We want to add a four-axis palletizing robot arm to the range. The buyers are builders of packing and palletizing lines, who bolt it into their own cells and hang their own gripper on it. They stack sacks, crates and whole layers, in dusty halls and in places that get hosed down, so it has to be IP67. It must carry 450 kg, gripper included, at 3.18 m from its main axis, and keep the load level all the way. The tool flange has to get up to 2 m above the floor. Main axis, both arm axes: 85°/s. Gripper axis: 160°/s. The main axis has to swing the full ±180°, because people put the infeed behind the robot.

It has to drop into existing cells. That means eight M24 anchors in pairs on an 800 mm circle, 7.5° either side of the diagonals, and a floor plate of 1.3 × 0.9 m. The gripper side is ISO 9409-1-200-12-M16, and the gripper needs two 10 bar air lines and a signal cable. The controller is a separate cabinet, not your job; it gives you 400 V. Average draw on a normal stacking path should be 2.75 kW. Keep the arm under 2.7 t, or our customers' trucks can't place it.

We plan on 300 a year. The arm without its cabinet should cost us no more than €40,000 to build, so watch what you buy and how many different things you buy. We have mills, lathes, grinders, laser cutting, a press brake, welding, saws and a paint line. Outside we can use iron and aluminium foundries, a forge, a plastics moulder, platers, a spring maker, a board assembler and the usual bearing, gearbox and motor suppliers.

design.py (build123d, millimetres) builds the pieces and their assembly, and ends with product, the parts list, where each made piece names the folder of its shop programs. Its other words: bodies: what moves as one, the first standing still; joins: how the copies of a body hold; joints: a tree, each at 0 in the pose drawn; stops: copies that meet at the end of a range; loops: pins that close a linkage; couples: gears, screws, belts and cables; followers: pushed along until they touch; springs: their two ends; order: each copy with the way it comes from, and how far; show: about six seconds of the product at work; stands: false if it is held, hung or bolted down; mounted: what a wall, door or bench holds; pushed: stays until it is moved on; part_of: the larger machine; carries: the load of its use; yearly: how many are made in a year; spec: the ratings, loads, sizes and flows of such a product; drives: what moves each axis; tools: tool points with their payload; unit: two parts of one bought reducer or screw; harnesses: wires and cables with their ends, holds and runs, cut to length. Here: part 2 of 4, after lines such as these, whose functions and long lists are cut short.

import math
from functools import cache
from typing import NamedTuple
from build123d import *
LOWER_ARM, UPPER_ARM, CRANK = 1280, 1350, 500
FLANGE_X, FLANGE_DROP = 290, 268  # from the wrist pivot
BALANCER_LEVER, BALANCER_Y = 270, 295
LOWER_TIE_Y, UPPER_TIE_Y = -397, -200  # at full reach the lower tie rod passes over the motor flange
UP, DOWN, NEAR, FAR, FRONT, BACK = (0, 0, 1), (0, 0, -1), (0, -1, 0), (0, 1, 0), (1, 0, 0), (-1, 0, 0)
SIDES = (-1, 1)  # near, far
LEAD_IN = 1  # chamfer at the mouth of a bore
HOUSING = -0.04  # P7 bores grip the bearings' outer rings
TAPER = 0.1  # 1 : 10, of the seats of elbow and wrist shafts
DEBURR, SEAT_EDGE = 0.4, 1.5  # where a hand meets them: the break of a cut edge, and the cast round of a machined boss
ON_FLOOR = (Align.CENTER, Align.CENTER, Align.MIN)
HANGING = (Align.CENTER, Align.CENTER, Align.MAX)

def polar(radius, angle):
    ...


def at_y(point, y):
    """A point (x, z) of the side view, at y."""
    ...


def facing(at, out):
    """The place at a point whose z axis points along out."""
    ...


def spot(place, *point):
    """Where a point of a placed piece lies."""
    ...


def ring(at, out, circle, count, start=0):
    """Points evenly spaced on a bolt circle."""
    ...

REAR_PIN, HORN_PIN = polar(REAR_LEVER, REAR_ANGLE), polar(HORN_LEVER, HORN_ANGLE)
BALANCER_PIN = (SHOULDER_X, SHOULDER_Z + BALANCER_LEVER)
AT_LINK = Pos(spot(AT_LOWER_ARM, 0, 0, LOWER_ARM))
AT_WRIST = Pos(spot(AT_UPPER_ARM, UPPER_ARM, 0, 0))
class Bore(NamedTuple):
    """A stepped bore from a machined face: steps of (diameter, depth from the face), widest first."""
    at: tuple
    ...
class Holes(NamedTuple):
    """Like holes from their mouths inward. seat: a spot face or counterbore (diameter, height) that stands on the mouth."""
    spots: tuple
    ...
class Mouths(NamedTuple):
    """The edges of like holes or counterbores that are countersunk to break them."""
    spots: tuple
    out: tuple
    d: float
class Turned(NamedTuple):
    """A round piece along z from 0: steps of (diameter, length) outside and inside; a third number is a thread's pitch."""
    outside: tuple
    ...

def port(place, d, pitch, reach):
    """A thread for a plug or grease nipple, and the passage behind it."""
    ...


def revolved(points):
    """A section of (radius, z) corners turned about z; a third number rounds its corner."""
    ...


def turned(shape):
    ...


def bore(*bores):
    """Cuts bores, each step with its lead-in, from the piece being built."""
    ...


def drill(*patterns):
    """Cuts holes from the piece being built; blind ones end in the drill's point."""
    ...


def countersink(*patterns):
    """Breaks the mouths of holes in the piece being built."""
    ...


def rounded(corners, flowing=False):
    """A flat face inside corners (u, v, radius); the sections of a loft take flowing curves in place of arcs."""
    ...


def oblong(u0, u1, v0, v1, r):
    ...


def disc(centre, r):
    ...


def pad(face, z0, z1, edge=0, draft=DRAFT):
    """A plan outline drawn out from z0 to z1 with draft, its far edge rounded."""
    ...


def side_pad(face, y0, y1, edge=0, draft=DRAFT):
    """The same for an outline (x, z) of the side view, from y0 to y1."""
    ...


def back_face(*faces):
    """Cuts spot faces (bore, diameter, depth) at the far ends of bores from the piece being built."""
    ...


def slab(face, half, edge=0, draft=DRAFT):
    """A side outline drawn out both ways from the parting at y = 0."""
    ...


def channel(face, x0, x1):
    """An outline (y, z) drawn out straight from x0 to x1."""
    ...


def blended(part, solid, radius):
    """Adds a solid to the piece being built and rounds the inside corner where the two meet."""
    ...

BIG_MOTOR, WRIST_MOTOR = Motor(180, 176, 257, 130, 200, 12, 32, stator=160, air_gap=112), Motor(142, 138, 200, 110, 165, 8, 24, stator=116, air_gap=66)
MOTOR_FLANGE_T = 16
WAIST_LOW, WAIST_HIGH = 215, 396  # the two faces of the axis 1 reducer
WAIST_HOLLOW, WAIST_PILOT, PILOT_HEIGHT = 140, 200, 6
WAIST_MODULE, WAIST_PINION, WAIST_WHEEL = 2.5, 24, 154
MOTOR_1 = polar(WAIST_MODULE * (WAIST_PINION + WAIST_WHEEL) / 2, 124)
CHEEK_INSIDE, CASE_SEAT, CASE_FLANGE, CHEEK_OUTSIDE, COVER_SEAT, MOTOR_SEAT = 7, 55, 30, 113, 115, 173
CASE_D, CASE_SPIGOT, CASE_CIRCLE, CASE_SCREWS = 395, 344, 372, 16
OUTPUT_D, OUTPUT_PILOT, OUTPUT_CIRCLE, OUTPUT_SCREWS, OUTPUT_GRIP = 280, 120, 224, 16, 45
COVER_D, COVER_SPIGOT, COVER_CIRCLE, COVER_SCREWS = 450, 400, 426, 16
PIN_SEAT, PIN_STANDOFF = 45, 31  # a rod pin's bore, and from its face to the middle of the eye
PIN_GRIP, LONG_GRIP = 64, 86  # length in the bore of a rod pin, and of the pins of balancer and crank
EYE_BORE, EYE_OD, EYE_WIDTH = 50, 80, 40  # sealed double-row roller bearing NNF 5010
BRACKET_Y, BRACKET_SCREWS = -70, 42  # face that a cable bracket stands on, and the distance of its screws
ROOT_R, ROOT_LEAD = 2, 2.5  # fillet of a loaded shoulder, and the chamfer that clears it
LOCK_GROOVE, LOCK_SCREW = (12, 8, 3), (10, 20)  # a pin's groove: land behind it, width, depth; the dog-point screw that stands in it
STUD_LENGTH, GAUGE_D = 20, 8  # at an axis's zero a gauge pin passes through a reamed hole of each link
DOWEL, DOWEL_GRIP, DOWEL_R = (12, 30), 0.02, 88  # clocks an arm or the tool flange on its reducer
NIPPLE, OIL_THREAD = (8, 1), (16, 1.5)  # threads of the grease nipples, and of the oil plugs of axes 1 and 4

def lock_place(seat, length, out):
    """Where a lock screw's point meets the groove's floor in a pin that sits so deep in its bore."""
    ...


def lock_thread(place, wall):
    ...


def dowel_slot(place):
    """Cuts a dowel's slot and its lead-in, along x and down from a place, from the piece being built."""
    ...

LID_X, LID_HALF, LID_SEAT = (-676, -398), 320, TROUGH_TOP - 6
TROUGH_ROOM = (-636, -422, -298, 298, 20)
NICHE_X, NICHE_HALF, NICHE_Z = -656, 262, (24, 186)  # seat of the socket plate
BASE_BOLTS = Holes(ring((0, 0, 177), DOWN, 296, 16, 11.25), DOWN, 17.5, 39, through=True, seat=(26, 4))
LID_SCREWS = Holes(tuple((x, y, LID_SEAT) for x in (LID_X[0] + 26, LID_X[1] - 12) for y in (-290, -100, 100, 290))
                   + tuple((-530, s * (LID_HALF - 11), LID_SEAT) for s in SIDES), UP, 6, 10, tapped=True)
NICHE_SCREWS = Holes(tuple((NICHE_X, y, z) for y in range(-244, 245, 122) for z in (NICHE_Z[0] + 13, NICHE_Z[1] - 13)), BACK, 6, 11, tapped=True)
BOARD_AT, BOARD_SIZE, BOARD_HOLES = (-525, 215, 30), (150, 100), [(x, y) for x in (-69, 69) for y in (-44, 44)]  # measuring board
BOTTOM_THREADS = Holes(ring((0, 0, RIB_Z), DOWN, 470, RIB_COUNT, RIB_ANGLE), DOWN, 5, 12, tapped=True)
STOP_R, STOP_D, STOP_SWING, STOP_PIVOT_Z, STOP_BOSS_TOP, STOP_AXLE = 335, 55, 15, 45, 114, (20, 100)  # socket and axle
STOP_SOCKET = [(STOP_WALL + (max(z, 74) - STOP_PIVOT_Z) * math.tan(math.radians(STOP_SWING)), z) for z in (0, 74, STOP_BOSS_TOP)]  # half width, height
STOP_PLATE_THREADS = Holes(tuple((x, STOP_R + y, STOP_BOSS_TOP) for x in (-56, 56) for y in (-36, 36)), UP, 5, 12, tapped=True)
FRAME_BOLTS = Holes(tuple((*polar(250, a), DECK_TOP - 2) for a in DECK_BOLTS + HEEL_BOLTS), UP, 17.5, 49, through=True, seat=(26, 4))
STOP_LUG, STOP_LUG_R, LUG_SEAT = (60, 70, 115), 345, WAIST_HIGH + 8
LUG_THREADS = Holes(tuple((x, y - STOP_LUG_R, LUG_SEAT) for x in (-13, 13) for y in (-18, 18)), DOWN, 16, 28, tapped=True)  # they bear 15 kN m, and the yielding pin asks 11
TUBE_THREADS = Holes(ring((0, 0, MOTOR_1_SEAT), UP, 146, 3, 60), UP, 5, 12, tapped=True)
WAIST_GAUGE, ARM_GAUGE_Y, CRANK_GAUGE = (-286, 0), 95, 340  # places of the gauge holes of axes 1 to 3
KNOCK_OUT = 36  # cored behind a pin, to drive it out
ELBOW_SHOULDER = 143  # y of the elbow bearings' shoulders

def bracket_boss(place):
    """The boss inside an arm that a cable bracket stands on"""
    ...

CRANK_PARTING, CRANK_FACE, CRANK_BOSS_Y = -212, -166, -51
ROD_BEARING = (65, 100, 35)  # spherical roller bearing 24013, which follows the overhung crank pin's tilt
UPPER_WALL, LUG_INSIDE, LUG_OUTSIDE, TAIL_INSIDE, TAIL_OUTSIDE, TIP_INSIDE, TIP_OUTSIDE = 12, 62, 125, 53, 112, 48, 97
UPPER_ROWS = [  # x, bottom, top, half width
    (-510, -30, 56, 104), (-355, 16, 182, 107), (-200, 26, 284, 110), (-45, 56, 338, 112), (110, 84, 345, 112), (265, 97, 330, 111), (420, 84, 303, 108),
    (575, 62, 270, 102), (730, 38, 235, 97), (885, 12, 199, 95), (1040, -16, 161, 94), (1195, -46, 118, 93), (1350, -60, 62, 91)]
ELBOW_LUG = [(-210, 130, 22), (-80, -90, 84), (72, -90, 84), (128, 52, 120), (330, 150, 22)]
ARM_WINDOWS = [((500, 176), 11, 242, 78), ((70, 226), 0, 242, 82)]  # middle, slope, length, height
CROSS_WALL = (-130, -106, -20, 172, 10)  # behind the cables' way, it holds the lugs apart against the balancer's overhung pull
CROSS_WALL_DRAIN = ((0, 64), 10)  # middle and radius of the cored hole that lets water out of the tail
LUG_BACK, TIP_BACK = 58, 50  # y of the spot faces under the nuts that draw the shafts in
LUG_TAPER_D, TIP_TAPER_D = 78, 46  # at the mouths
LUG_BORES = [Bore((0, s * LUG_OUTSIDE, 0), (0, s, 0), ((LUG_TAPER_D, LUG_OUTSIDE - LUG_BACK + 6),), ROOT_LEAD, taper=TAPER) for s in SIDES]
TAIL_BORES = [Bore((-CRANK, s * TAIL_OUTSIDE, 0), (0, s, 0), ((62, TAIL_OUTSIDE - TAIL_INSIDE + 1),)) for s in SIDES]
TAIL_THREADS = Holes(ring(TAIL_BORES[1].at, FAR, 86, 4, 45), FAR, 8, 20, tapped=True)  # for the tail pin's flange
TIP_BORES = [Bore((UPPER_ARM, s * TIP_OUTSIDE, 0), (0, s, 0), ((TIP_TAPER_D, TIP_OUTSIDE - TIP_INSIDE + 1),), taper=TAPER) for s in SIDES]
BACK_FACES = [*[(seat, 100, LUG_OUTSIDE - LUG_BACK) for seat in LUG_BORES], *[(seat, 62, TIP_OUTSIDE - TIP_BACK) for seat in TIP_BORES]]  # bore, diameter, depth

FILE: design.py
UPPER_BRACKETS = [Pos(344, 0, 201) * Rot(0, 6, 0), Pos(1120, 0, 54) * Rot(0, 10, 0)]
UPPER_BRACKET_HOLES = [Holes(tuple(spot(p, 0, BRACKET_Y - grip, s * BRACKET_SCREWS / 2) for s in SIDES), NEAR, 9, grip + 1, through=True, seat=(17, 16)) for p, grip in zip(UPPER_BRACKETS, (29, 14))]
UPPER_BRACKET_MOUTHS = [holes.mouths(lift) for holes, lift in zip(UPPER_BRACKET_HOLES, (11, 9.5))]


def upper_loft(rows, wall=0):
    sections = []
    for x, bottom, top, half in rows:
        r = min(38, (top - bottom) / 4) - wall / 2
        bottom, top, half = bottom + wall, top - wall, half - wall
        sections.append(Plane.YZ.offset(x) * rounded([(0, bottom, 200), (half, bottom + 4, r), (half, top - 6, r), (0, top, 200), (-half, top - 6, r), (-half, bottom + 4, r)], flowing=True))
    with BuildPart() as part:
        loft(sections)
    return part.part


def arm_window(middle, slope, length, height):
    return slab(Pos(*middle) * Rot(0, 0, -slope) * oblong(-length / 2, length / 2, -height / 2, height / 2, height / 2 - 2), LUG_OUTSIDE + 20)


@cache
def upper_arm_body():
    with BuildPart() as body:
        add(upper_loft(UPPER_ROWS))
        blended(body, slab(rounded(ELBOW_LUG), LUG_OUTSIDE - 6, 14), 8)
        add(slab(disc((0, 0), 70), LUG_OUTSIDE))
        add(slab(disc((-CRANK, 0), 70), TAIL_OUTSIDE, 10))
        add(slab(disc((UPPER_ARM, 0), 67), TIP_OUTSIDE, 4))
        add(Rot(0, -8, 0) * channel(oblong(-LUG_INSIDE, LUG_INSIDE, -160, 42, 34), -200, 220), mode=Mode.SUBTRACT)
        add([side_pad(disc((0, 0), 48), s * (LUG_INSIDE + 2), s * (LUG_BACK - 3)) for s in SIDES])
        add(side_pad(rounded([(-600, -90, 5), (-350, -90, 5), (-385, 60, 40), (-470, 85, 40), (-600, 85, 5)]), -TAIL_INSIDE, TAIL_INSIDE, draft=0), mode=Mode.SUBTRACT)
        add(pad(oblong(UPPER_ARM - 130, UPPER_ARM + 120, -TIP_INSIDE, TIP_INSIDE, 30), -120, 160, draft=0), mode=Mode.SUBTRACT)
    return body.part


@cache
def upper_arm_room():
    with BuildPart() as room:
        add(upper_loft(UPPER_ROWS, UPPER_WALL))
        add(channel(oblong(-150, 150, -150, 400, 5), -425, UPPER_ARM - 72), mode=Mode.INTERSECT)
        add(pad(oblong(-125, 150, 6 - LUG_INSIDE, LUG_INSIDE - 6, 40), -10, 130, draft=0))  # the cables' way in from the elbow
        for window in ARM_WINDOWS:
            add(arm_window(*window))
        add([bracket_boss(p) for p in UPPER_BRACKETS], mode=Mode.SUBTRACT)
        add([side_pad(oblong(*CROSS_WALL), s * LUG_OUTSIDE, 0, draft=1) for s in SIDES], mode=Mode.SUBTRACT)
        add(channel(disc(*CROSS_WALL_DRAIN), *CROSS_WALL[:2]))
    return room.part


def make_upper_arm():
    with BuildPart() as arm:
        add(upper_arm_body())
        add(upper_arm_room(), mode=Mode.SUBTRACT)
        bore(*LUG_BORES, *TAIL_BORES, *TIP_BORES)
        back_face(*BACK_FACES)
        drill(TAIL_THREADS, *UPPER_BRACKET_HOLES)
        countersink(*UPPER_BRACKET_MOUTHS)
    return arm.part


# ---------------------------------------------------------------- Triangular link, about the elbow
LINK_PARTING, LINK_INSIDE, LINK_HUB = -294, -258, (-188, -352)
LINK_OUTLINE = [(-470, 98, 40), (-300, 86, 300), (-60, -62, 60), (62, -62, 60), (215, 150, 500), (345, 300, 200), (474, 335, 44), (432, 426, 48), (90, 322, 900), (-190, 302, 500), (-476, 196, 44)]
LINK_FACE = Plane(origin=(0, -330, 0), z_dir=(-0.042, 1, 0))  # the plate thickens toward the rear pin
LINK_POCKETS = [[(-352, 142, 12), (-190, 78, 14), (-190, 264, 14), (-352, 204, 12)], [(150, 130, 12), (330, 348, 12), (150, 304, 14)]]
LINK_PANEL = [(-105, 160, 24), (12, 180, 24), (28, 250, 14), (-135, 246, 14)]
LINK_SHOULDERS = (-225.75, -296)
LINK_BORES = [Bore((0, LINK_HUB[1], 0), NEAR, ((110 + HOUSING, LINK_SHOULDERS[1] - LINK_HUB[1]),)), Bore((0, LINK_HUB[0], 0), FAR, ((110 + HOUSING, LINK_HUB[0] - LINK_SHOULDERS[0]),))]
LINK_PIN_BORES = [Bore(at_y(REAR_PIN, LOWER_TIE_Y + PIN_STANDOFF), NEAR, ((PIN_SEAT, 68),)), Bore(at_y(HORN_PIN, UPPER_TIE_Y - PIN_STANDOFF), FAR, ((PIN_SEAT, 73),))]
LINK_CORE_D = 96
LINK_LOCKS = [lock_place(seat, PIN_GRIP, out) for seat, out in zip(LINK_PIN_BORES, (BACK, UP))]
LINK_NIPPLE = Rot(0, 205, 0) * Pos(0, -334, 83)
LINK_CAP_THREADS = Holes(ring(LINK_BORES[0].at, NEAR, 130, 3, 15), NEAR, 6, 14, tapped=True)
LINK_JIG_HOLES = [LINK_CAP_THREADS, *map(lock_thread, LINK_LOCKS, (34, 34)), *port(LINK_NIPPLE, *NIPPLE, 30)]


@cache
def link_body():
    with BuildPart() as body:
        add(side_pad(rounded(LINK_OUTLINE), LINK_PARTING, -360))
        split(bisect_by=LINK_FACE)
        fillet(body.faces().filter_by(LINK_FACE)[0].edges(), 12)
        for corners in (*LINK_POCKETS, LINK_PANEL):
            add(Pos(LINK_FACE.origin) * Rot(0, 0, 2.4) * side_pad(rounded(corners), -1, 4, 3, 50), mode=Mode.SUBTRACT)
        add(side_pad(rounded(LINK_OUTLINE), LINK_PARTING, LINK_INSIDE, 10))
        for corners in (*LINK_POCKETS, [(-160, 110, 14), (120, 110, 14), (120, 292, 14), (-160, 270, 14)]):
            add(side_pad(rounded(corners), LINK_INSIDE + 1, LINK_PARTING + 1, 6, 5), mode=Mode.SUBTRACT)
        add(side_pad(disc((0, 0), 84), LINK_PARTING, LINK_HUB[0], 4))
        blended(body, side_pad(disc((0, 0), 84), LINK_PARTING, LINK_HUB[1], 4), 8)
        blended(body, side_pad(disc(REAR_PIN, 42), LINK_PARTING - 10, LINK_PIN_BORES[0].at[1], 3), 4)
        add(side_pad(disc(HORN_PIN, 42), LINK_PARTING + 5, LINK_PIN_BORES[1].at[1], 3))
        add(side_pad(disc(HORN_PIN, 36), -322, -303, 0, 12), mode=Mode.SUBTRACT)
    return body.part


def make_link():
    with BuildPart() as link:
        add(link_body())
        add(side_pad(disc((0, 0), LINK_CORE_D / 2), *LINK_HUB, draft=0), mode=Mode.SUBTRACT)
        add(side_pad(disc(REAR_PIN, KNOCK_OUT / 2), *LINK_HUB, draft=0), mode=Mode.SUBTRACT)
        bore(*LINK_BORES, *LINK_PIN_BORES)
        drill(*LINK_JIG_HOLES)
    return link.part


# ---------------------------------------------------------------- Wrist housing, about the wrist pivot
WRIST_INSIDE, WRIST_SIDE, WRIST_BOSS, WRIST_SHOULDER, WRIST_FLOOR = 102, 160, 203, 130, (-150, -108)
HORN_OUTLINE = [(-30, 50, 20), (-30, -52, 20), (150, -146, 60), (345, -146, 70), (482, 390, 54), (374, 442, 54), (150, 44, 120)]
FAR_EAR_OUTLINE = [(-30, 50, 20), (-30, -52, 20), (150, -146, 60), (330, -146, 20), (320, -85, 30), (90, 44, 120)]
HORN_POCKET = [(158, -112, 18), (312, -112, 22), (400, 240, 26), (346, 252, 26)]
WRIST_BORES = [Bore((0, s * WRIST_BOSS, 0), (0, s, 0), ((90 + HOUSING, WRIST_BOSS - WRIST_SHOULDER), (80, WRIST_BOSS - WRIST_INSIDE + 1))) for s in SIDES]
WRIST_SPIGOT, WRIST_CIRCLE, WRIST_SCREWS = 204, 240, 16
WRIST_SEAT = Bore((FLANGE_X, 0, WRIST_FLOOR[0]), DOWN, ((WRIST_SPIGOT, 43),))
WRIST_THREADS = Holes(ring(WRIST_SEAT.at, DOWN, WRIST_CIRCLE, WRIST_SCREWS, 11.25), DOWN, 10, 22, tapped=True)
WRIST_CLIPS = Holes(tuple((118, s * 84, -176) for s in SIDES), DOWN, 6, 14, tapped=True)
TOOL_PLATE_THREADS = Holes(((340, -WRIST_INSIDE, 0), (372, -WRIST_INSIDE, 125)), FAR, 8, 16, tapped=True)


@cache
def wrist_housing_body():
    with BuildPart() as body:
        for s, outline in zip(SIDES, (HORN_OUTLINE, FAR_EAR_OUTLINE)):
            add(side_pad(rounded(outline), s * (WRIST_INSIDE + 12), s * WRIST_SIDE, 14))
            add(side_pad(rounded(outline), s * (WRIST_INSIDE + 12), s * WRIST_INSIDE, 6))
            add(side_pad(disc((0, 0), 64), s * WRIST_INSIDE, s * WRIST_BOSS, SEAT_EDGE))
        add(side_pad(rounded(HORN_POCKET), -WRIST_SIDE - 1, -WRIST_SIDE + 16, 7, 20), mode=Mode.SUBTRACT)
        add(side_pad(disc(HORN_PIN, 44), -WRIST_SIDE + 20, UPPER_TIE_Y + PIN_STANDOFF, 3))
        add(pad(oblong(128, FLANGE_X, -WRIST_INSIDE - 20, WRIST_INSIDE + 20, 12), WRIST_FLOOR[0] + 8, WRIST_FLOOR[1] - 4, 8))
        add(pad(disc((FLANGE_X, 0), 141), *WRIST_FLOOR, 16))
        fillet(body.faces().sort_by(Axis.Z)[0].edges(), SEAT_EDGE)
        for x, y, z in WRIST_CLIPS.spots:
            add(pad(disc((x, y), 24), WRIST_FLOOR[1] - 8, z, 4, 6))
    return body.part


HORN_BORE = Bore(at_y(HORN_PIN, UPPER_TIE_Y + PIN_STANDOFF), NEAR, ((EYE_BORE, 68),))
HORN_GRIP = 60  # length of the horn's pin in its bore
HORN_FACE = (HORN_BORE, 74, HORN_GRIP)  # sinks the pin's head, which the upper arm passes when it hangs down
HORN_LOCK = lock_place(HORN_BORE, HORN_GRIP, UP)
WRIST_NIPPLES = [facing((-61.5, s * 180, 0), BACK) for s in SIDES]
WRIST_JIG_HOLES = [TOOL_PLATE_THREADS, lock_thread(HORN_LOCK, 36), *[hole for p in WRIST_NIPPLES for hole in port(p, *NIPPLE, 18)]]


def make_wrist_housing():
    with BuildPart() as housing:
        add(wrist_housing_body())
        bore(WRIST_SEAT, HORN_BORE, *WRIST_BORES)
        back_face(HORN_FACE)
        drill(WRIST_THREADS, WRIST_CLIPS, *WRIST_JIG_HOLES)
    return housing.part


# ---------------------------------------------------------------- Tie rods, about an eye
TIE_D, TIE_WALL, TIE_EYE_R, TIE_EYE_HALF, SOCKET_D, SOCKET_END, SOCKET_DEPTH, CROSS_PIN_Z = 50, 5, 59, 28, 68, 240, 75, 205
TIE_EYE_BORE = Bore((0, -TIE_EYE_HALF, 0), NEAR, ((EYE_OD + HOUSING, TIE_EYE_HALF + EYE_WIDTH / 2), (73, 2 * TIE_EYE_HALF + 1)))
SOCKET_BORE = Bore((0, 0, SOCKET_END), UP, ((TIE_D + 0.2, SOCKET_DEPTH),))  # bond line 0.1
EYE_NECK = [(30, 46, 22, 14), (75, 34, 22, 14), (112, 31, 23, 16), (150, 32, 31, 29)]  # z, half width, half thickness, corner
CROSS_PIN_HOLE = Holes(((0, -SOCKET_D / 2, CROSS_PIN_Z),), NEAR, 12, SOCKET_D + 1, through=True)


@cache
def rod_eye_body():
    with BuildPart() as body:
        loft([Pos(0, 0, z) * rounded([(a, 0, 30), (a - 2, b, r), (2 - a, b, r), (-a, 0, 30), (2 - a, -b, r), (a - 2, -b, r)], flowing=True) for z, a, b, r in EYE_NECK])
        add(slab(disc((0, 0), TIE_EYE_R), TIE_EYE_HALF, 6))
        add(revolved([(0, 140), (SOCKET_D / 2 - 8, 140), (SOCKET_D / 2, 149), (SOCKET_D / 2, SOCKET_END, SEAT_EDGE), (0, SOCKET_END)]))
    return body.part


def make_rod_eye():
    with BuildPart() as eye:
        add(rod_eye_body())
        bore(TIE_EYE_BORE, SOCKET_BORE)
        drill(CROSS_PIN_HOLE)
    return eye.part


def tie_tube(centres):
    with BuildPart() as tube:
        with BuildSketch(Plane.XY.offset(SOCKET_END - SOCKET_DEPTH)):
            Circle(TIE_D / 2)
            Circle(TIE_D / 2 - TIE_WALL, mode=Mode.SUBTRACT)
        extrude(amount=centres - 2 * (SOCKET_END - SOCKET_DEPTH))
        with Locations((0, 0, CROSS_PIN_Z), (0, 0, centres - CROSS_PIN_Z)):
            Cylinder(CROSS_PIN_HOLE.d / 2, SOCKET_D, rotation=(90, 0, 0), mode=Mode.SUBTRACT)
    return tube.part


def make_lower_tie_tube():
    return tie_tube(LOWER_ARM)


def make_upper_tie_tube():
    return tie_tube(UPPER_ARM)


# ---------------------------------------------------------------- Motor flange of a shoulder drive, from its seat on the cheek outward
COVER_RIM, COVER_FACE, COVER_TOP, COVER_LIP = 12, 22, MOTOR_SEAT - COVER_SEAT, 15
SPIGOT_R = COVER_SPIGOT / 2 - 0.1
COVER_SECTION = [(186, -COVER_LIP), (SPIGOT_R - LEAD_IN, -COVER_LIP), (SPIGOT_R, LEAD_IN - COVER_LIP), (SPIGOT_R, 0), (COVER_D / 2, 0), (COVER_D / 2 - 1, COVER_RIM + 2),
                 (COVER_D / 2 - 14, COVER_FACE), (146, COVER_FACE), (134, 27), (128, 38), (126, COVER_TOP, SEAT_EDGE), (40, COVER_TOP), (39, 30), (88, 30), (100, 7), (184, 7)]
COVER_BORE = Bore((0, 0, COVER_TOP), UP, ((BIG_MOTOR.spigot, 12),))
COVER_HOLES = Holes(ring((0, 0, COVER_RIM), UP, COVER_CIRCLE, COVER_SCREWS, 11.25), UP, 11, COVER_RIM + 1, through=True, seat=(26, 12))
COVER_MOTOR_SCREWS = Holes(ring((0, 0, COVER_TOP), UP, BIG_MOTOR.circle, 4, 45), UP, BIG_MOTOR.screw, 24, tapped=True)
OIL_PORTS = Holes(tuple((*polar(168, a), COVER_FACE - 3) for a in (98, 158, 262)), UP, 20, 13, tapped=True, through=True, seat=(30, 10), pitch=1.5)  # fill, level, drain
COVER_GROOVE = (394, -12, 5.4)  # for a 4 mm O-ring: root diameter, lower flank, width
AT_LIFTING_PAD, LIFTING_PAD_TOP = Rot(0, 0, 8) * Pos(0, 170, 0), COVER_FACE + 5  # round the fill port
OIL_MOUTHS = Mouths(tuple((x, y, z) for (x, y, _), z in zip(OIL_PORTS.spots, (LIFTING_PAD_TOP, COVER_FACE, COVER_FACE))), UP, OIL_PORTS.seat[0])
LIFTING_THREADS = Holes(tuple(spot(AT_LIFTING_PAD, 36 * s, 0, LIFTING_PAD_TOP) for s in SIDES), UP, 8, 10, tapped=True)


def lifting_pad():
    return AT_LIFTING_PAD * pad(oblong(-52, 52, -21, 21, 12), COVER_FACE - 2, LIFTING_PAD_TOP, 2, 8)


def make_motor_flange():
    with BuildPart() as flange:
        add(revolved(COVER_SECTION))
        add(lifting_pad())
        with BuildSketch(Plane.XY.offset(COVER_GROOVE[1])):
            Circle(COVER_SPIGOT / 2 + 1)
            Circle(COVER_GROOVE[0] / 2, mode=Mode.SUBTRACT)
        extrude(amount=COVER_GROOVE[2], mode=Mode.SUBTRACT)
        bore(COVER_BORE)
        drill(COVER_HOLES, COVER_MOTOR_SCREWS, OIL_PORTS, LIFTING_THREADS)
        countersink(OIL_MOUTHS)
    return flange.part


# ---------------------------------------------------------------- Shafts, pins and caps, each from its inner end, but the tail pin from its flange
PRESS, BIG_PRESS, SEAT = 0.08, 0.1, 0.02  # interference in H7 bores up to 50 and over 50, and of m6 journals in their bearings
COLLAR_D, JOURNAL = 62, EYE_WIDTH - 0.5  # the cap clamps the inner ring against the collar


def locked_seat(d, length, undercut=0):
    """A pin's seat with the groove for its lock screw; an undercut before it takes so much of its length."""
    land, width, depth = LOCK_GROOVE
    return (d, land - undercut), (round(d) - 2 * depth, width), (d, length - land - width)


ROD_PIN, BALANCER_PIN_SHAPE = (Turned((*locked_seat(PIN_SEAT + PRESS, grip), (COLLAR_D, PIN_STANDOFF - EYE_WIDTH / 2), (EYE_BORE, JOURNAL)), roots=((3, 1), (4, 1))) for grip in (PIN_GRIP, LONG_GRIP))
CRANK_PIN = Turned((*locked_seat(70 + BIG_PRESS, LONG_GRIP), (86, -CRANK_BOSS_Y - ROD_BEARING[2] / 2 - 8), (73, 8), (65 + SEAT, ROD_BEARING[2] - 3), (61, 4), (65, 13, 2)),
                   roots=((3, ROOT_R), (4, ROOT_R), (5, 1)))  # 75 MPa under the rod's 49 kN at full reach
TAIL_PILOT = 30  # the pin's end lies in the sleeve, so that both ears of the fork carry
TAIL_FLANGE = 8  # the pin slides in by hand, and four screws hold its flange
TAIL_PIN = Turned(((104, TAIL_FLANGE), (COLLAR_D - SEAT, TAIL_OUTSIDE - EYE_WIDTH), (EYE_BORE, JOURNAL + EYE_WIDTH + TAIL_PILOT)))
TAIL_PIN_HOLES = Holes(tuple((x + CRANK, z, 0) for x, _, z in TAIL_THREADS.spots), DOWN, 9, TAIL_FLANGE, through=True)
# The horn's pin slides out to the far side, which frees the upper tie rod; the cap's screw clamps horn, spacer and inner ring.
HORN_UNDERCUT = (47, 5)  # keeps the fillet inside the bore, so that the head lies flat
HORN_PIN_SHAPE = Turned(((70, 8), HORN_UNDERCUT, *locked_seat(EYE_BORE - SEAT, HORN_GRIP + PIN_STANDOFF - EYE_WIDTH / 2 + JOURNAL, HORN_UNDERCUT[1])), roots=((1, 1),))
HORN_SPACER = Turned(((COLLAR_D, PIN_STANDOFF - EYE_WIDTH / 2),), ((EYE_BORE + 0.1, PIN_STANDOFF - EYE_WIDTH / 2),))
TAIL_SLEEVE = Turned(((COLLAR_D - 0.04, TAIL_OUTSIDE - EYE_WIDTH),), ((EYE_BORE + 0.05, TAIL_PILOT), (11, TAIL_OUTSIDE - EYE_WIDTH - TAIL_PILOT - 12), (18, 12)))
EYE_CAP = Turned(((COLLAR_D, 9), (94, 6)), ((11, 5), (18, 10)))
CAP_HOLES = Holes(ring((0, 0, EYE_CAP.length), UP, 46, 2, 60), UP, 6, 6)  # a pin spanner holds the cap
# The shafts of elbow and wrist slide into their tapers by hand until the collar stands 0.6 and 0.4 off, with the thread through the lug.
# On assembly paste, the nut inside then draws them home with 105 and 55 kN; a jack between their ends frees them.
LUG_GRIP, TIP_GRIP = 0.06, 0.04  # interference when home
LUG_TAPER, TIP_TAPER = LUG_OUTSIDE - LUG_BACK - 4, TIP_OUTSIDE - TIP_BACK - 4
ELBOW_ROOT, ELBOW_CONE = LUG_BACK - 14, ELBOW_SHOULDER + 26.25  # y of the shafts' inner ends, and of the bearings' backs
ELBOW_STUB = ((70, 14, 2), (66, 4), (LUG_TAPER_D + LUG_GRIP, LUG_TAPER), (90, 16), (70 + SEAT, 26))
STUB_ROOTS, STUB_CONES = ((3, ROOT_R), (4, ROOT_R)), ((2, (TAPER * LUG_TAPER, 0)),)
LINK_SHAFT = Turned((*ELBOW_STUB, (66, 5), (70, 27, 2), (60 + SEAT, 28), (58, 67), (50 + SEAT, 29), (47, 4), (50, 11, 1.5)),
                    roots=(*STUB_ROOTS, (7, ROOT_R), (9, ROOT_R)), cones=STUB_CONES)  # stepped, so that each cone runs free up to its own seat

# The balancer's 35 kN bend the plain shaft by 132 MPa at the bearing. A sleeve takes the nut outward, where its rounded undercut sees 70.
BALANCER_SHAFT = Turned((*ELBOW_STUB, (70 - SEAT, 78), (61, 8), (65, 12, 2), (COLLAR_D, BALANCER_Y - EYE_WIDTH / 2 - 265), (EYE_BORE, JOURNAL)), roots=(*STUB_ROOTS, (6, 3), (9, 1)), cones=STUB_CONES)
SEAL_LAND, SEAL_LEAD = ((82, 2), (100, 11.5), (100, 3)), (0, 2)  # the outer seal's land, and the 18 degree lead-in for a lip
ELBOW_SLEEVE = Turned((*SEAL_LAND, (82, 66)), ((70 + SEAT, 82.5),), cones=((2, SEAL_LEAD),))
ELBOW_NUT = Turned((*SEAL_LAND, (82, 13.25), (82, 3)), ((70, 32.75, 2),), cones=((2, SEAL_LEAD), (4, SEAL_LEAD)))  # carries two seal lips, and backs the link's inner bearing
NUT_HOLES = Holes(ring((0, 0, 16.5), UP, 89, 4), UP, 5, 6)  # for the pin spanner
WRIST_ROOT, WRIST_CONE = TIP_BACK - 11, WRIST_SHOULDER + 21.75
WRIST_SHAFT = Turned(((40, 11, 1.5), (37, 4), (TIP_TAPER_D + TIP_GRIP, TIP_TAPER), (60, 29), (50 + SEAT, 24), (47, 4), (50, 13, 1.5)), roots=((3, 1), (4, ROOT_R)), cones=((2, (TAPER * TIP_TAPER, 0)),))
CAP_SPIGOT, PRY_GAP = 12, 2  # a lever goes under the cap's rim
LINK_CAP = Turned(((110 + HOUSING + BIG_PRESS, CAP_SPIGOT), (142, PRY_GAP), (154, 7)))
LINK_CAP_HOLES = Holes(tuple((x, z, LINK_CAP.length) for x, _, z in LINK_CAP_THREADS.spots), UP, 6.6, LINK_CAP.length - CAP_SPIGOT, through=True)
WRIST_CAP = Turned(((90 + HOUSING + BIG_PRESS, CAP_SPIGOT), (108, PRY_GAP), (118, 6)))
# A crash at full load, reach and speed brings 8.6 kJ. The pin yields at 18 kN m and has taken that at 42 degrees; it would leave the lug at 56, after 13 kJ. It is then changed.
STOP_PIN, STOP_HEEL = Turned(((STOP_D, 370),)), 25
STOP_PIN_HOLE = Holes(((0, STOP_D / 2, STOP_HEEL),), FAR, STOP_AXLE[0] + 0.2, STOP_D + 1, through=True)
LUG_HOLES = Holes(tuple((x, y + STOP_LUG_R, STOP_LUG[2]) for x, y, _ in LUG_THREADS.spots), UP, 17.5, STOP_LUG[2] + 1, through=True)
CABLE_TUBE = Turned(((129, 232), (129.7, 44), (158, 5)), ((120, 281),), mouths=3.5)  # the loose cables slide on it
TUBE_HOLES = Holes(tuple((x, y, CABLE_TUBE.length) for x, y, _ in TUBE_THREADS.spots), UP, 5.5, 6, through=True)
TOOL_FLANGE = Turned(((266, 16), (246, 34)), ((125, 50),))  # centring bore, threads and dowel hole to ISO 9409-1-200-12-M16
FLANGE_CIRCLE, FLANGE_SINK = 200, 13
FLANGE_THREADS = Holes(ring((0, 0, 0), DOWN, FLANGE_CIRCLE, 12, 15), DOWN, 16, 28, tapped=True)
FLANGE_DOWEL = Holes(((FLANGE_CIRCLE / 2, 0, 0),), DOWN, 12, 16)
FLANGE_BOLTS = Holes(ring((0, 0, FLANGE_SINK), DOWN, 160, 12), DOWN, 13.5, 38, through=True, seat=(20, 14))
FLANGE_MOUTHS = [FLANGE_THREADS.mouths(), FLANGE_DOWEL.mouths(), FLANGE_BOLTS.mouths(FLANGE_SINK)]
FLANGE_SLOT = Rot(0, 0, 15) * Pos(76, 0, TOOL_FLANGE.length)
WRIST_DOWEL_AT = spot(FLANGE_SLOT, 0, 0, 0)[:2]


def end_thread(shape, d=10, depth=26):
    return Holes(((0, 0, shape.length),), UP, d, depth, tapped=True)


def turned_piece(shape, *holes):
    with BuildPart() as piece:
        add(turned(shape))
        drill(*holes)
    return piece.part


def make_rod_pin():
    return turned_piece(ROD_PIN, end_thread(ROD_PIN))


def make_balancer_pin():
    return turned_piece(BALANCER_PIN_SHAPE, end_thread(BALANCER_PIN_SHAPE))


def make_crank_pin():
    return turned_piece(CRANK_PIN)


def make_tail_pin():
    return turned_piece(TAIL_PIN, end_thread(TAIL_PIN), TAIL_PIN_HOLES)


def make_horn_pin():
    return turned_piece(HORN_PIN_SHAPE, end_thread(HORN_PIN_SHAPE))


def make_horn_spacer():
    return turned_piece(HORN_SPACER)


def make_tail_sleeve():
    return turned_piece(TAIL_SLEEVE)


def make_eye_cap():
    return turned_piece(EYE_CAP, CAP_HOLES)


def make_link_shaft():
    return turned_piece(LINK_SHAFT)


def make_balancer_shaft():
    return turned_piece(BALANCER_SHAFT, end_thread(BALANCER_SHAFT))


def make_elbow_nut():
    return turned_piece(ELBOW_NUT, NUT_HOLES)


def make_elbow_sleeve():
    return turned_piece(ELBOW_SLEEVE)


def make_wrist_shaft():
    return turned_piece(WRIST_SHAFT)


def make_link_cap():
    return turned_piece(LINK_CAP, LINK_CAP_HOLES)


def make_wrist_cap():
    return turned_piece(WRIST_CAP)


def make_stop_pin():
    return turned_piece(STOP_PIN, STOP_PIN_HOLE)


def make_stop_lug():
    with BuildPart() as lug:
        Box(*STOP_LUG, align=ON_FLOOR)
        drill(LUG_HOLES)
    return lug.part


def make_cable_tube():
    return turned_piece(CABLE_TUBE, TUBE_HOLES)


def make_tool_flange():
    with BuildPart() as flange:
        add(turned(TOOL_FLANGE))
        drill(FLANGE_THREADS, FLANGE_DOWEL, FLANGE_BOLTS)
        countersink(*FLANGE_MOUTHS)
        dowel_slot(FLANGE_SLOT)
    return flange.part


# ---------------------------------------------------------------- Balancer: z runs from the elbow down to the pin on the frame
BALANCER_LINE = Vector(at_y(BALANCER_PIN, 0)) - AT_LINK.position
BALANCER_SHUT = LOWER_ARM - BALANCER_LEVER
STROKE = BALANCER_LINE.length - BALANCER_SHUT
AT_BALANCER = Location(Plane(origin=spot(AT_LINK, 0, BALANCER_Y, 0), x_dir=Vector(FAR).cross(BALANCER_LINE), z_dir=BALANCER_LINE))
AT_DRAWBAR = AT_BALANCER * Pos(0, 0, STROKE)
BARREL_D, BARREL_BORE, BARREL_END, DRAWBAR_D, LUG_R, LUG_FOOT = 200, 190, 907, 60, 56, 85
EYE_STUD, STUD_REACH = ((36, 36, 2), (32, 5), (54, 8)), 41  # each eye is screwed on, tight against the shoulder
OUTER_PILOT, INNER_PILOT, CORE_PILOT, PILOT_STEP, GUIDE_FLANGE = 138, 100, 72, 6, 8  # steps that centre the springs' ends
SPRING_SEATS, HEAD_SPIGOT, PISTON_RIM = ((OUTER_PILOT, PILOT_STEP), (INNER_PILOT, PILOT_STEP)), 5, 21
BARREL_HEAD, HEAD_Z = Turned((*EYE_STUD[:2], (54, 4), (BARREL_D, 16), (BARREL_BORE - 0.2, HEAD_SPIGOT)), roots=((3, ROOT_R),)), LUG_FOOT - STUD_REACH
JACK_THREADS = Holes(ring((0, 0, BARREL_HEAD.length - 21), DOWN, 136, 2), DOWN, 12, 21, tapped=True, through=True)  # two M12 screws hold the piston down while the balancer is hung or taken off; the barrel is greased through them
BARREL_START = HEAD_Z + BARREL_HEAD.length - HEAD_SPIGOT
BARREL_LENGTH, PISTON_Z = BARREL_END - 20 - BARREL_START, BARREL_START + HEAD_SPIGOT + 3
BARREL_FOOT = Turned(((OUTER_PILOT, PILOT_STEP), (BARREL_BORE - 0.2, HEAD_SPIGOT), (BARREL_D, 20)), ((70, 18), (64, 5.5), (74, 7.5)))
FOOT_Z, FOOT_NIPPLE = BARREL_END - BARREL_FOOT.length, facing((BARREL_D / 2, 0, 20), FRONT)  # feeds the room between bush and wiper
FOOT_PORT = port(FOOT_NIPPLE, *NIPPLE, 70)
GUIDE_BUSH = Turned(((CORE_PILOT, 12), (INNER_PILOT, PILOT_STEP), (70 + BIG_PRESS, 17)), ((DRAWBAR_D + 0.22, 35),))  # the bore closes by the press fit
DRAWBAR = Turned(((48, 50, 2), (44, 5), (DRAWBAR_D, BALANCER_SHUT - LUG_FOOT - PISTON_Z - 63), *EYE_STUD[::-1]))
PISTON = Turned(((187, 5), (180 + BIG_PRESS, PISTON_RIM - 5), *SPRING_SEATS, (CORE_PILOT, 32)), ((48, 55, 2), (DRAWBAR_D + 0.2, 10)))
WEAR_RING = Turned(((BARREL_BORE - 0.5, 15.5),), ((180, 15.5),))  # runs in grease
PISTON_HOLES = Holes(ring((0, 0, 0), DOWN, 86, 4), DOWN, 10, PISTON_RIM + 2 * PILOT_STEP, through=True)  # for the pin spanner, and the air
GUIDE_HUB = ((CORE_PILOT, 31), *SPRING_SEATS[::-1])
SPRING_GUIDE = Turned((*GUIDE_HUB, (186, GUIDE_FLANGE), *GUIDE_HUB[::-1]), ((DRAWBAR_D + 0.3, 94),))
SPRING_START, SPRING_END = PISTON_Z + PISTON_RIM + STROKE, FOOT_Z + PILOT_STEP
SPRING_FITTED = round((SPRING_END - SPRING_START - GUIDE_FLANGE) / 2, 2)


class Spring(NamedTuple):
    wire: float
    outside: float
    coils: float
    free: float
    step: float  # height of its seats

    @property
    def fitted(self):
        return SPRING_FITTED - 2 * self.step


# Each pack is three nested springs, wound right, left and right. They pull 8.5 kN with the lower arm upright and 35 kN at full stroke.
# With the curvature factor the wires run from 200 to 580 MPa in a pick to 62 degrees, and reach 820 at 85 degrees. There they have
# 46 to 50 left, where EN 13906-1 asks 45 for cyclic duty; they would be solid at 106 degrees, ten past the buffer's whole squeeze.
OUTER_SPRING, INNER_SPRING, CORE_SPRING = Spring(23, 186, 6, 416, 0), Spring(17, 136, 8, 397, PILOT_STEP), Spring(12, 98, 11.5, 390, 2 * PILOT_STEP)
SPRINGS = {"Outer spring": OUTER_SPRING, "Inner spring": INNER_SPRING, "Core spring": CORE_SPRING}


def ring_piece(outside, inside, length):
    with BuildPart() as piece:
        with BuildSketch():
            Circle(outside / 2)
            Circle(inside / 2, mode=Mode.SUBTRACT)
        extrude(amount=length)
    return piece.part


def make_barrel():
    with BuildPart() as barrel:
        add(ring_piece(BARREL_D, BARREL_BORE, BARREL_LENGTH))
        chamfer(barrel.edges().filter_by(GeomType.CIRCLE).group_by(SortBy.RADIUS)[-1], DEBURR)
    return barrel.part


def make_barrel_head():
    return turned_piece(BARREL_HEAD, JACK_THREADS)


def make_barrel_foot():
    return turned_piece(BARREL_FOOT, *FOOT_PORT)


def make_guide_bush():
    return turned_piece(GUIDE_BUSH)


def make_drawbar():
    return turned_piece(DRAWBAR)


def make_piston():
    return turned_piece(PISTON, PISTON_HOLES)


def make_wear_ring():
    return turned_piece(WEAR_RING)


def make_spring_guide():
    return turned_piece(SPRING_GUIDE)


def make_outer_spring():
    return ring_piece(OUTER_SPRING.outside, OUTER_SPRING.outside - 2 * OUTER_SPRING.wire, OUTER_SPRING.fitted)


def make_inner_spring():
    return ring_piece(INNER_SPRING.outside, INNER_SPRING.outside - 2 * INNER_SPRING.wire, INNER_SPRING.fitted)


def make_core_spring():
    return ring_piece(CORE_SPRING.outside, CORE_SPRING.outside - 2 * CORE_SPRING.wire, CORE_SPRING.fitted)


LUG_OUTLINE = [(-33, -LUG_FOOT - 4, 6), (33, -LUG_FOOT - 4, 6), (LUG_R, -22, 50), (LUG_R, LUG_R, 55), (-LUG_R, LUG_R, 55), (-LUG_R, -22, 50)]
LUG_BORE = Bore((0, 0, TIE_EYE_HALF), UP, TIE_EYE_BORE.steps)
EYE_THREAD = Holes(((0, -LUG_FOOT, 0),), NEAR, EYE_STUD[0][0], LUG_FOOT - 34, tapped=True, through=True, pitch=EYE_STUD[0][2])


@cache
def balancer_eye_body():
    with BuildPart() as body:
        add([pad(rounded(LUG_OUTLINE), 0, s * TIE_EYE_HALF, 3) for s in SIDES])
    return body.part


def make_balancer_eye():
    with BuildPart() as eye:
        add(balancer_eye_body())
        split(bisect_by=Plane(origin=EYE_THREAD.spots[0], z_dir=FAR))
        bore(LUG_BORE)
        drill(EYE_THREAD)
    return eye.part


# ---------------------------------------------------------------- Sheet metal, gaskets and boards
LID_T, PANEL_T, TOOL_PLATE_T = 3, 4, 5
GASKET_T, GASKET_SET, SPACER_D = 3, 2, 10  # the screws clamp through spacer rings, which set the foam's squeeze
TRUNK_D, STOP_PLATE_T, BOTTOM_T = 48, 3, 2
AT_PANEL_SEAT = Location(Plane(origin=(NICHE_X, 0, sum(NICHE_Z) / 2), x_dir=NEAR, z_dir=BACK))
AT_PANEL = AT_PANEL_SEAT * Pos(0, 0, GASKET_SET)
PANEL_HALF = (NICHE_HALF - 3, (NICHE_Z[1] - NICHE_Z[0]) / 2 - 3)
PANEL_SCREWS = [spot(AT_PANEL.inverse(), *p)[:2] for p in NICHE_SCREWS.spots]
POWER_CUTOUT, POWER_SCREWS = (112, 35), [(x, y) for x in (-65, 65) for y in (-16, 16)]  # size 24 B housing
ROUND_SOCKETS, AIR_INLETS, SOCKET_HOLE = [(-190, 10), (-105, -10)], [(100, 22), (100, -22)], 25.4
BRAKE_BOARD_AT, BRAKE_BOARD_SIZE, BRAKE_BOARD_HOLES = (180, 0), (84, 100), [(x, y) for x in (-36, 36) for y in (-44, 44)]
BUTTONS, STANDOFF = [(0, y) for y in (-33, -11, 11, 33)], 12
AT_BRAKE_BOARD = AT_PANEL * Pos(*BRAKE_BOARD_AT, PANEL_T - STANDOFF) * Rot(180, 0, 0)
GUARD, AT_GUARD = (50, 94, 20), AT_PANEL * Pos(*BRAKE_BOARD_AT, PANEL_T)  # each release button lies 9 deep in a well of its own, which only a fingertip enters
GUARD_WELLS = Holes(tuple((x, y, GUARD[2]) for x, y in BUTTONS), UP, 19, GUARD[2], through=True)
GUARD_HOLES = Holes(tuple((18 * s, 0, GUARD[2]) for s in SIDES), UP, 5.5, GUARD[2], through=True)
GUARD_THREADS = Holes(tuple((BRAKE_BOARD_AT[0] + x, BRAKE_BOARD_AT[1] + y, PANEL_T) for x, y, _ in GUARD_HOLES.spots), UP, 5, PANEL_T, tapped=True, through=True)
STANDOFF_HOLES = Holes(tuple((BRAKE_BOARD_AT[0] + x, BRAKE_BOARD_AT[1] + y, PANEL_T) for x, y in BRAKE_BOARD_HOLES), UP, 7.1, PANEL_T, through=True)
BOARD_T = 1.6
AT_TOOL_PLATE = AT_WRIST * facing((0, -WRIST_INSIDE + TOOL_PLATE_T, 0), NEAR)
TOOL_PLATE_OUTLINE = [(322, -48, 6), (562, -48, 6), (562, 148, 6), (352, 148, 6)]
TOOL_PLATE_HOLES = [(551, z) for z in (-37, 50, 137)]  # along its front edge
TOOL_SOCKET_AT, AIR_OUTLETS, OUTLET_ANGLE = (512, 96), [(522, 16), (522, -26)], 215
BRACKET_LEG, BRACKET_T, BRACKET_WIDTH, BRACKET_TONGUE, CLIP_Y = 80, 8, 30, -36, -24  # angle to EN 10056


def flat_blank(outline, *holes, windows=()):
    """A sheet's outline less its windows and its (places, diameter) holes."""
    with BuildSketch() as blank:
        add(outline)
        for window in windows:
            add(window, mode=Mode.SUBTRACT)
        for places, d in holes:
            with Locations(*[p[:2] for p in places]):
                Circle(d / 2, mode=Mode.SUBTRACT)
    return blank.sketch


def sheet(blank, thickness):
    with BuildPart() as piece:
        extrude(blank, thickness, dir=UP)
    return piece.part


def lid_blank(screw_hole, *windows):
    return flat_blank(oblong(LID_X[0] + 1, LID_X[1] - 1, 1 - LID_HALF, LID_HALF - 1, 13), (LID_SCREWS.spots, screw_hole), windows=windows)


def panel_blank(screw_hole, window, *holes):
    return flat_blank(oblong(-PANEL_HALF[0], PANEL_HALF[0], -PANEL_HALF[1], PANEL_HALF[1], 9), (PANEL_SCREWS, screw_hole), *holes, windows=[oblong(-window[0] / 2, window[0] / 2, -window[1] / 2, window[1] / 2, 3)])


def make_trough_lid():
    return sheet(lid_blank(6.6), LID_T)


def make_lid_gasket():
    return sheet(lid_blank(SPACER_D, oblong(*TROUGH_ROOM)), GASKET_T)


def make_socket_plate():
    buttons = [(BRAKE_BOARD_AT[0] + x, BRAKE_BOARD_AT[1] + y) for x, y in BUTTONS]
    return sheet(panel_blank(6.6, POWER_CUTOUT, (POWER_SCREWS, 4), (ROUND_SOCKETS + AIR_INLETS, SOCKET_HOLE), (buttons, 12.2), *[(holes.spots, holes.d) for holes in (STANDOFF_HOLES, GUARD_THREADS)]), PANEL_T)


def make_button_guard():
    with BuildPart() as guard:
        Box(*GUARD, align=ON_FLOOR)
        drill(GUARD_WELLS, GUARD_HOLES)
    return guard.part


def make_plate_gasket():
    return sheet(panel_blank(SPACER_D, (2 * PANEL_HALF[0] - 54, 2 * PANEL_HALF[1] - 42)), GASKET_T)


def make_stop_plate():
    slot, half = STOP_SOCKET[-1][0] + 2, STOP_D / 2 + 2
    return sheet(flat_blank(oblong(-66, 66, STOP_R - 45, STOP_R + 45, 8), (STOP_PLATE_THREADS.spots, 5.5), windows=[oblong(-slot, slot, STOP_R - half, STOP_R + half, half - 3)]), STOP_PLATE_T)


def make_bottom_plate():
    """It keeps the harness off the floor, and water drains through it"""
    return sheet(flat_blank(disc((0, 0), 275), (BOTTOM_THREADS.spots, 5.5), ([(0, 0)], 20)), BOTTOM_T)


def make_tool_plate():
    return sheet(flat_blank(rounded(TOOL_PLATE_OUTLINE), ([(x, z) for x, _, z in TOOL_PLATE_THREADS.spots], 9), ([TOOL_SOCKET_AT, *AIR_OUTLETS], SOCKET_HOLE), (TOOL_PLATE_HOLES, 6.6)), TOOL_PLATE_T)


BRACKET_THREADS = Holes(tuple((0, BRACKET_Y, s * BRACKET_SCREWS / 2) for s in SIDES), NEAR, 8, BRACKET_T + 1, tapped=True, through=True)
CLIP_THREAD = Holes(((0, CLIP_Y, BRACKET_TONGUE),), UP, 6, BRACKET_T + 1, tapped=True, through=True)
TRUNK_TONGUE, TRUNK_CLAMP, CLAMP_Y, CLAMP_PITCH, CLAMP_GRIP = 120, (30, 86, 66), 7, 66, 52  # the clamp that takes the trunk's twist, to DIN 3015 size 6
CLAMP_THREADS = CLIP_THREAD._replace(spots=tuple((0, CLAMP_Y + s * CLAMP_PITCH / 2, BRACKET_TONGUE) for s in SIDES))


def angle_bracket(tongue, threads):
    with BuildPart() as bracket:
        with BuildSketch(Plane.YZ), Locations((BRACKET_Y, BRACKET_TONGUE - BRACKET_T)):
            Rectangle(tongue, BRACKET_T, align=Align.MIN)
            Rectangle(BRACKET_T, BRACKET_LEG, align=Align.MIN)
        extrude(amount=BRACKET_WIDTH / 2, both=True)
        drill(BRACKET_THREADS, threads)
    return bracket.part


def make_cable_bracket():
    return angle_bracket(BRACKET_LEG, CLIP_THREAD)


def make_trunk_bracket():
    return angle_bracket(TRUNK_TONGUE, CLAMP_THREADS)


def bare_board(size, holes):
    with BuildPart() as board:
        Box(*size, BOARD_T, align=ON_FLOOR)
        with Locations(*holes):
            Hole(4.3 / 2)
    return board.part


def make_measuring_board():
    return bare_board(BOARD_SIZE, BOARD_HOLES)


def make_brake_board():
    return bare_board(BRAKE_BOARD_SIZE, BRAKE_BOARD_HOLES)


# ---------------------------------------------------------------- Bought servo motors: z = 0 is the flange, the shaft points to -z
MOTOR_COVER, SHAFT_OUT, PLUG_HEIGHT, PLUG_SCREWS = 55, 38, 62, (-42, 42)
PLUG_FLANGE, PLUG_INSERT = (-47, 47, -22, 22, 5), (64, 34, 10)  # the motor's socket and its contact insert
FACE_SEAL = (2.5, 1.9, 3.4)  # O-ring cord, depth and width of its groove


def face_groove(inside, at=(0, 0, 0)):
    """Cuts the groove of a face seal, from a point upward, into the piece being built."""
    add(Pos(at) * ring_piece(inside + FACE_SEAL[0] + FACE_SEAL[2], inside + FACE_SEAL[0] - FACE_SEAL[2], FACE_SEAL[1]), mode=Mode.SUBTRACT)


def motor_section(m, grow=0):
    a, b = m.body / 2 + grow, 0.27 * m.body
    return rounded([(u, v, 8) for u, v in ((a, -b), (a, b), (b, a), (-b, a), (-a, b), (-a, -b), (-b, -a), (b, -a))])


def motor_plug_place(m):
    return facing((0, -m.body / 2 - 4, m.length - 30), NEAR)


def motor_housing(m):
    with BuildPart() as housing:
        extrude(motor_section(m), m.length - MOTOR_COVER)
        with PolarLocations(m.circle / 2, 4, 45):
            Cylinder(m.screw + 2, m.length, align=ON_FLOOR, mode=Mode.SUBTRACT)
        extrude(oblong(-m.flange / 2, m.flange / 2, -m.flange / 2, m.flange / 2, 16), MOTOR_FLANGE_T)
        Cylinder(m.spigot / 2 - 0.02, 4, align=HANGING)
        with PolarLocations(m.circle / 2, 4, 45):
            Hole(0.56 * m.screw)
        with Locations((0, 0, 30)):
            Cylinder(m.stator / 2, m.length, align=ON_FLOOR, mode=Mode.SUBTRACT)
        Hole(m.shaft / 2 + 0.03)
        drill(Holes(tuple((0, m.body / 2, z) for z in (40, m.length - MOTOR_COVER - 20)), FAR, 8, 5))  # for lifting eyes
        face_groove(m.spigot + 8)
    return housing.part


def motor_cover(m):
    with BuildPart() as cover:
        add(pad(motor_section(m, 1), m.length - MOTOR_COVER, m.length, 5, 0))
        with PolarLocations(m.circle / 2, 4, 45):
            Cylinder(m.screw, 2 * m.length, align=ON_FLOOR, mode=Mode.SUBTRACT)
        Cylinder(0.39 * m.body, m.length - 6, align=ON_FLOOR, mode=Mode.SUBTRACT)
        with Locations((0, 0, m.length)), PolarLocations(0.44 * m.body, 4, 22):
            Cylinder(4.5, 3, align=ON_FLOOR)  # heads of the cover's own screws
        add(motor_plug_place(m) * pad(oblong(*PLUG_FLANGE), -14, 0, draft=0))
        with Locations(motor_plug_place(m)):
            Box(*PLUG_INSERT, align=ON_FLOOR)
        with Locations(motor_plug_place(m)), Locations(*[(x, 0) for x in PLUG_SCREWS]):
            Hole(2, 10)
    return cover.part


def motor_stator(m):
    return revolved([(m.air_gap / 2, 30), (m.stator / 2, 30), (m.stator / 2, m.length - 95), (m.air_gap / 2, m.length - 95)])


def motor_brake(m):
    return revolved([(m.shaft / 2 + 0.03, m.length - 88), (m.stator / 2, m.length - 88), (m.stator / 2, m.length - MOTOR_COVER), (m.shaft / 2 + 0.03, m.length - MOTOR_COVER)])


def motor_resolver(m):
    return revolved([(m.shaft / 2 + 0.4, m.length - MOTOR_COVER), (32, m.length - MOTOR_COVER), (32, m.length - 30), (m.shaft / 2 + 0.4, m.length - 30)])


def shaft_key(m):
    return Pos(m.shaft / 2 - 3, -4, -SHAFT_OUT) * Solid.make_box(6, 8, SHAFT_OUT - 6)


def motor_rotor(m):
    with BuildPart() as rotor:
        with Locations((0, 0, -SHAFT_OUT)):
            Cylinder(m.shaft / 2, SHAFT_OUT + m.length - 28, align=ON_FLOOR)
        with Locations((0, 0, 30.1)):
            Cylinder(m.air_gap / 2 - 0.8, m.length - 118.2, align=ON_FLOOR)
        add(shaft_key(m))
    return rotor.part


def make_motor_plug():
    with BuildPart() as plug:
        extrude(oblong(*PLUG_FLANGE), 8)
        add(pad(oblong(-37, 37, -21.5, 21.5, 6), 0, PLUG_HEIGHT - 18, 4, 1))
        add(hexagon(36, 40, PLUG_HEIGHT - 5))
        Cylinder(16, PLUG_HEIGHT, align=ON_FLOOR)
        Box(*(size + 0.4 for size in PLUG_INSERT), align=ON_FLOOR, mode=Mode.SUBTRACT)
        with Locations(*[(x, 0) for x in PLUG_SCREWS]):
            Hole(2.25)
    return plug.part


# ---------------------------------------------------------------- Bought cycloidal reducers, each with its input pinion
SHOULDER_GEARS, WRIST_GEARS = (1.5, 19, 74, 52), (1.25, 19, 59, 40)  # module, pinion, spur gears, pins
WAIST_RATIO = WAIST_WHEEL / WAIST_PINION * 37.34
SHOULDER_RATIO, WRIST_RATIO = (1 + wheel / pinion * pins for _, pinion, wheel, pins in (SHOULDER_GEARS, WRIST_GEARS))
WAIST_RIM, WAIST_STOPS, WAIST_STOP_Z = 297, 24, 345
WAIST_CASE = [(70, WAIST_LOW - PILOT_HEIGHT), (WAIST_PILOT / 2 - 0.07, WAIST_LOW - PILOT_HEIGHT), (WAIST_PILOT / 2 - 0.07, WAIST_LOW), (236, WAIST_LOW), (243, 222), (243, 258), (236, 258), (236, 263),
              (262, 263), (262, 294), (284, 300), (284, 392), (274, 392), (274, 349.9), (100.05, 349.9), (100.05, 290), (70, 290)]
WAIST_OUTPUT = [(70, 292), (100, 292), (100, 356), (189, 356), (189, 378), (100, 378), (100, 384), (228, 384), (228, 350), (273.95, 350), (273.95, WAIST_HIGH),
                (WAIST_PILOT / 2 - 0.07, WAIST_HIGH), (WAIST_PILOT / 2 - 0.07, WAIST_HIGH + PILOT_HEIGHT), (70, WAIST_HIGH + PILOT_HEIGHT)]  # the centre gear, which turns by itself, is drawn as one with the output
PINION_RING, CASE_GROOVE = 90, (CASE_SPIGOT - 6, 40, COVER_GROOVE[2])  # O-rings round the waist pinion and on a shoulder reducer's spigot
WRIST_MOTOR_SEAT, WRIST_GRIP, WRIST_OUTPUT_Z = 48, 26, -FLANGE_DROP - WRIST_FLOOR[0] + TOOL_FLANGE.length
WAIST_DRAIN = Rot(0, 0, 150) * facing((262, 0, 279), FRONT)
WRIST_PORTS = [Rot(0, 0, a) * facing((134, 0, -WRIST_GRIP / 2), FRONT) for a in (22.5, 112.5)]  # fill and drain
WRIST_GAUGE = facing((0, 131, -54), FAR)


def input_pinion(m, module, teeth, reach):
    root, tip, step = module * (teeth / 2 - 1.25), module * (teeth / 2 + 1), 360 / teeth
    with BuildPart() as pinion:
        add(revolved([(0, -reach + 1), (root - 1, -reach + 1), (root - 1, -46), (m.shaft / 2 + 7, -46), (m.shaft / 2 + 7, -6), ((m.shaft - SEAT) / 2, -6), ((m.shaft - SEAT) / 2, -SHAFT_OUT), (0, -SHAFT_OUT)]))
        with BuildSketch(Plane.XY.offset(-reach)):
            Polygon(*[polar(r, step * (k + f)) for k in range(teeth) for r, f in ((root, -0.3), (tip, -0.1), (tip, 0.1), (root, 0.3))], align=None)
        extrude(amount=22)
        add(shaft_key(m), mode=Mode.SUBTRACT)
    return pinion.part


def spur_gears(gears, z, width):
    """Adds the three gears on the eccentric shafts, drawn at their root circles."""
    module, pinion, wheel, _ = gears
    with Locations((0, 0, z)), PolarLocations(module * (pinion + wheel) / 2, 3, 90):
        Cylinder(module * (wheel / 2 - 1.25), width, align=ON_FLOOR)
        Cylinder(10 * module, 10)


def make_waist_case():
    with BuildPart() as case:
        add(revolved(WAIST_CASE))
        with BuildSketch(Plane.XY.offset(300)), PolarLocations(WAIST_RIM - 10, WAIST_STOPS):
            RectangleRounded(20, 44, 9)
        extrude(amount=92)
        with Locations((0, 0, WAIST_STOP_Z)), PolarLocations(WAIST_RIM, WAIST_STOPS):
            Cylinder(7, 40, rotation=(0, 90, 0), mode=Mode.SUBTRACT)  # for stop blocks, every 15 degrees
        with Locations((0, 0, 263)), PolarLocations(253, WAIST_STOPS, 180 / WAIST_STOPS):
            Cylinder(8, 10, align=HANGING)  # heads of the case's own screws
        with Locations(*[(x, y, WAIST_LOW) for x, y, _ in BASE_BOLTS.spots]):
            Cylinder(8, 38, align=ON_FLOOR, mode=Mode.SUBTRACT)
        sump = spot(WAIST_DRAIN, 0, 0, -52)
        drill(*port(WAIST_DRAIN, *OIL_THREAD, 52), Holes(((*sump[:2], 350),), UP, 12, 356 - sump[2]), Holes(((*WAIST_GAUGE, 392),), UP, GAUGE_D, 16))
    return case.part


def make_waist_output():
    with BuildPart() as output:
        add(revolved(WAIST_OUTPUT))
        with Locations((*MOTOR_1, 354)):
            Cylinder(33.4, 50, align=ON_FLOOR, mode=Mode.SUBTRACT)
        with Locations(*[(x, y, WAIST_HIGH) for x, y, _ in FRAME_BOLTS.spots]):
            Cylinder(8, 38, align=HANGING, mode=Mode.SUBTRACT)
        face_groove(PINION_RING, (*MOTOR_1, WAIST_HIGH - FACE_SEAL[1]))
    return output.part


def make_shoulder_case():
    inner, spigot, back = OUTPUT_D / 2 + 0.05, CASE_SPIGOT / 2 - 0.03, CASE_SEAT + CASE_FLANGE
    with BuildPart() as case:
        add(revolved([(inner + 15, 10), (spigot - 2, 10), (spigot, 12), (spigot, CASE_SEAT), (CASE_D / 2, CASE_SEAT), (CASE_D / 2, back), (spigot, back), (spigot, 108), (inner + 10, 108),
                      (inner + 10, 70), (inner, 70), (inner, 25), (inner + 15, 25)]))
        with PolarLocations(CASE_CIRCLE / 2, CASE_SCREWS):
            Hole(6.5)
        add(Pos(0, 0, CASE_GROOVE[1]) * ring_piece(CASE_SPIGOT + 2, CASE_GROOVE[0], CASE_GROOVE[2]), mode=Mode.SUBTRACT)
    return case.part


def make_shoulder_output():
    with BuildPart() as output:
        add(revolved([(0, -8), (OUTPUT_PILOT / 2 - 1, -8), (OUTPUT_PILOT / 2 - 0.02, -7), (OUTPUT_PILOT / 2 - 0.02, 0), (OUTPUT_D / 2, 0), (OUTPUT_D / 2, 70.05), (OUTPUT_D / 2 + 10, 70.05), (OUTPUT_D / 2 + 10, 85), (0, 85)]))
        spur_gears(SHOULDER_GEARS, 88, 18)
        with PolarLocations(OUTPUT_CIRCLE / 2, OUTPUT_SCREWS):
            Cylinder(8, 32, align=ON_FLOOR, mode=Mode.SUBTRACT)
        face_groove(BIG_MOTOR.spigot + 8)
        drill(Holes(((0, DOWEL_R, 0),), DOWN, DOWEL[0] - DOWEL_GRIP, DOWEL[1] / 2, through=True))
    return output.part
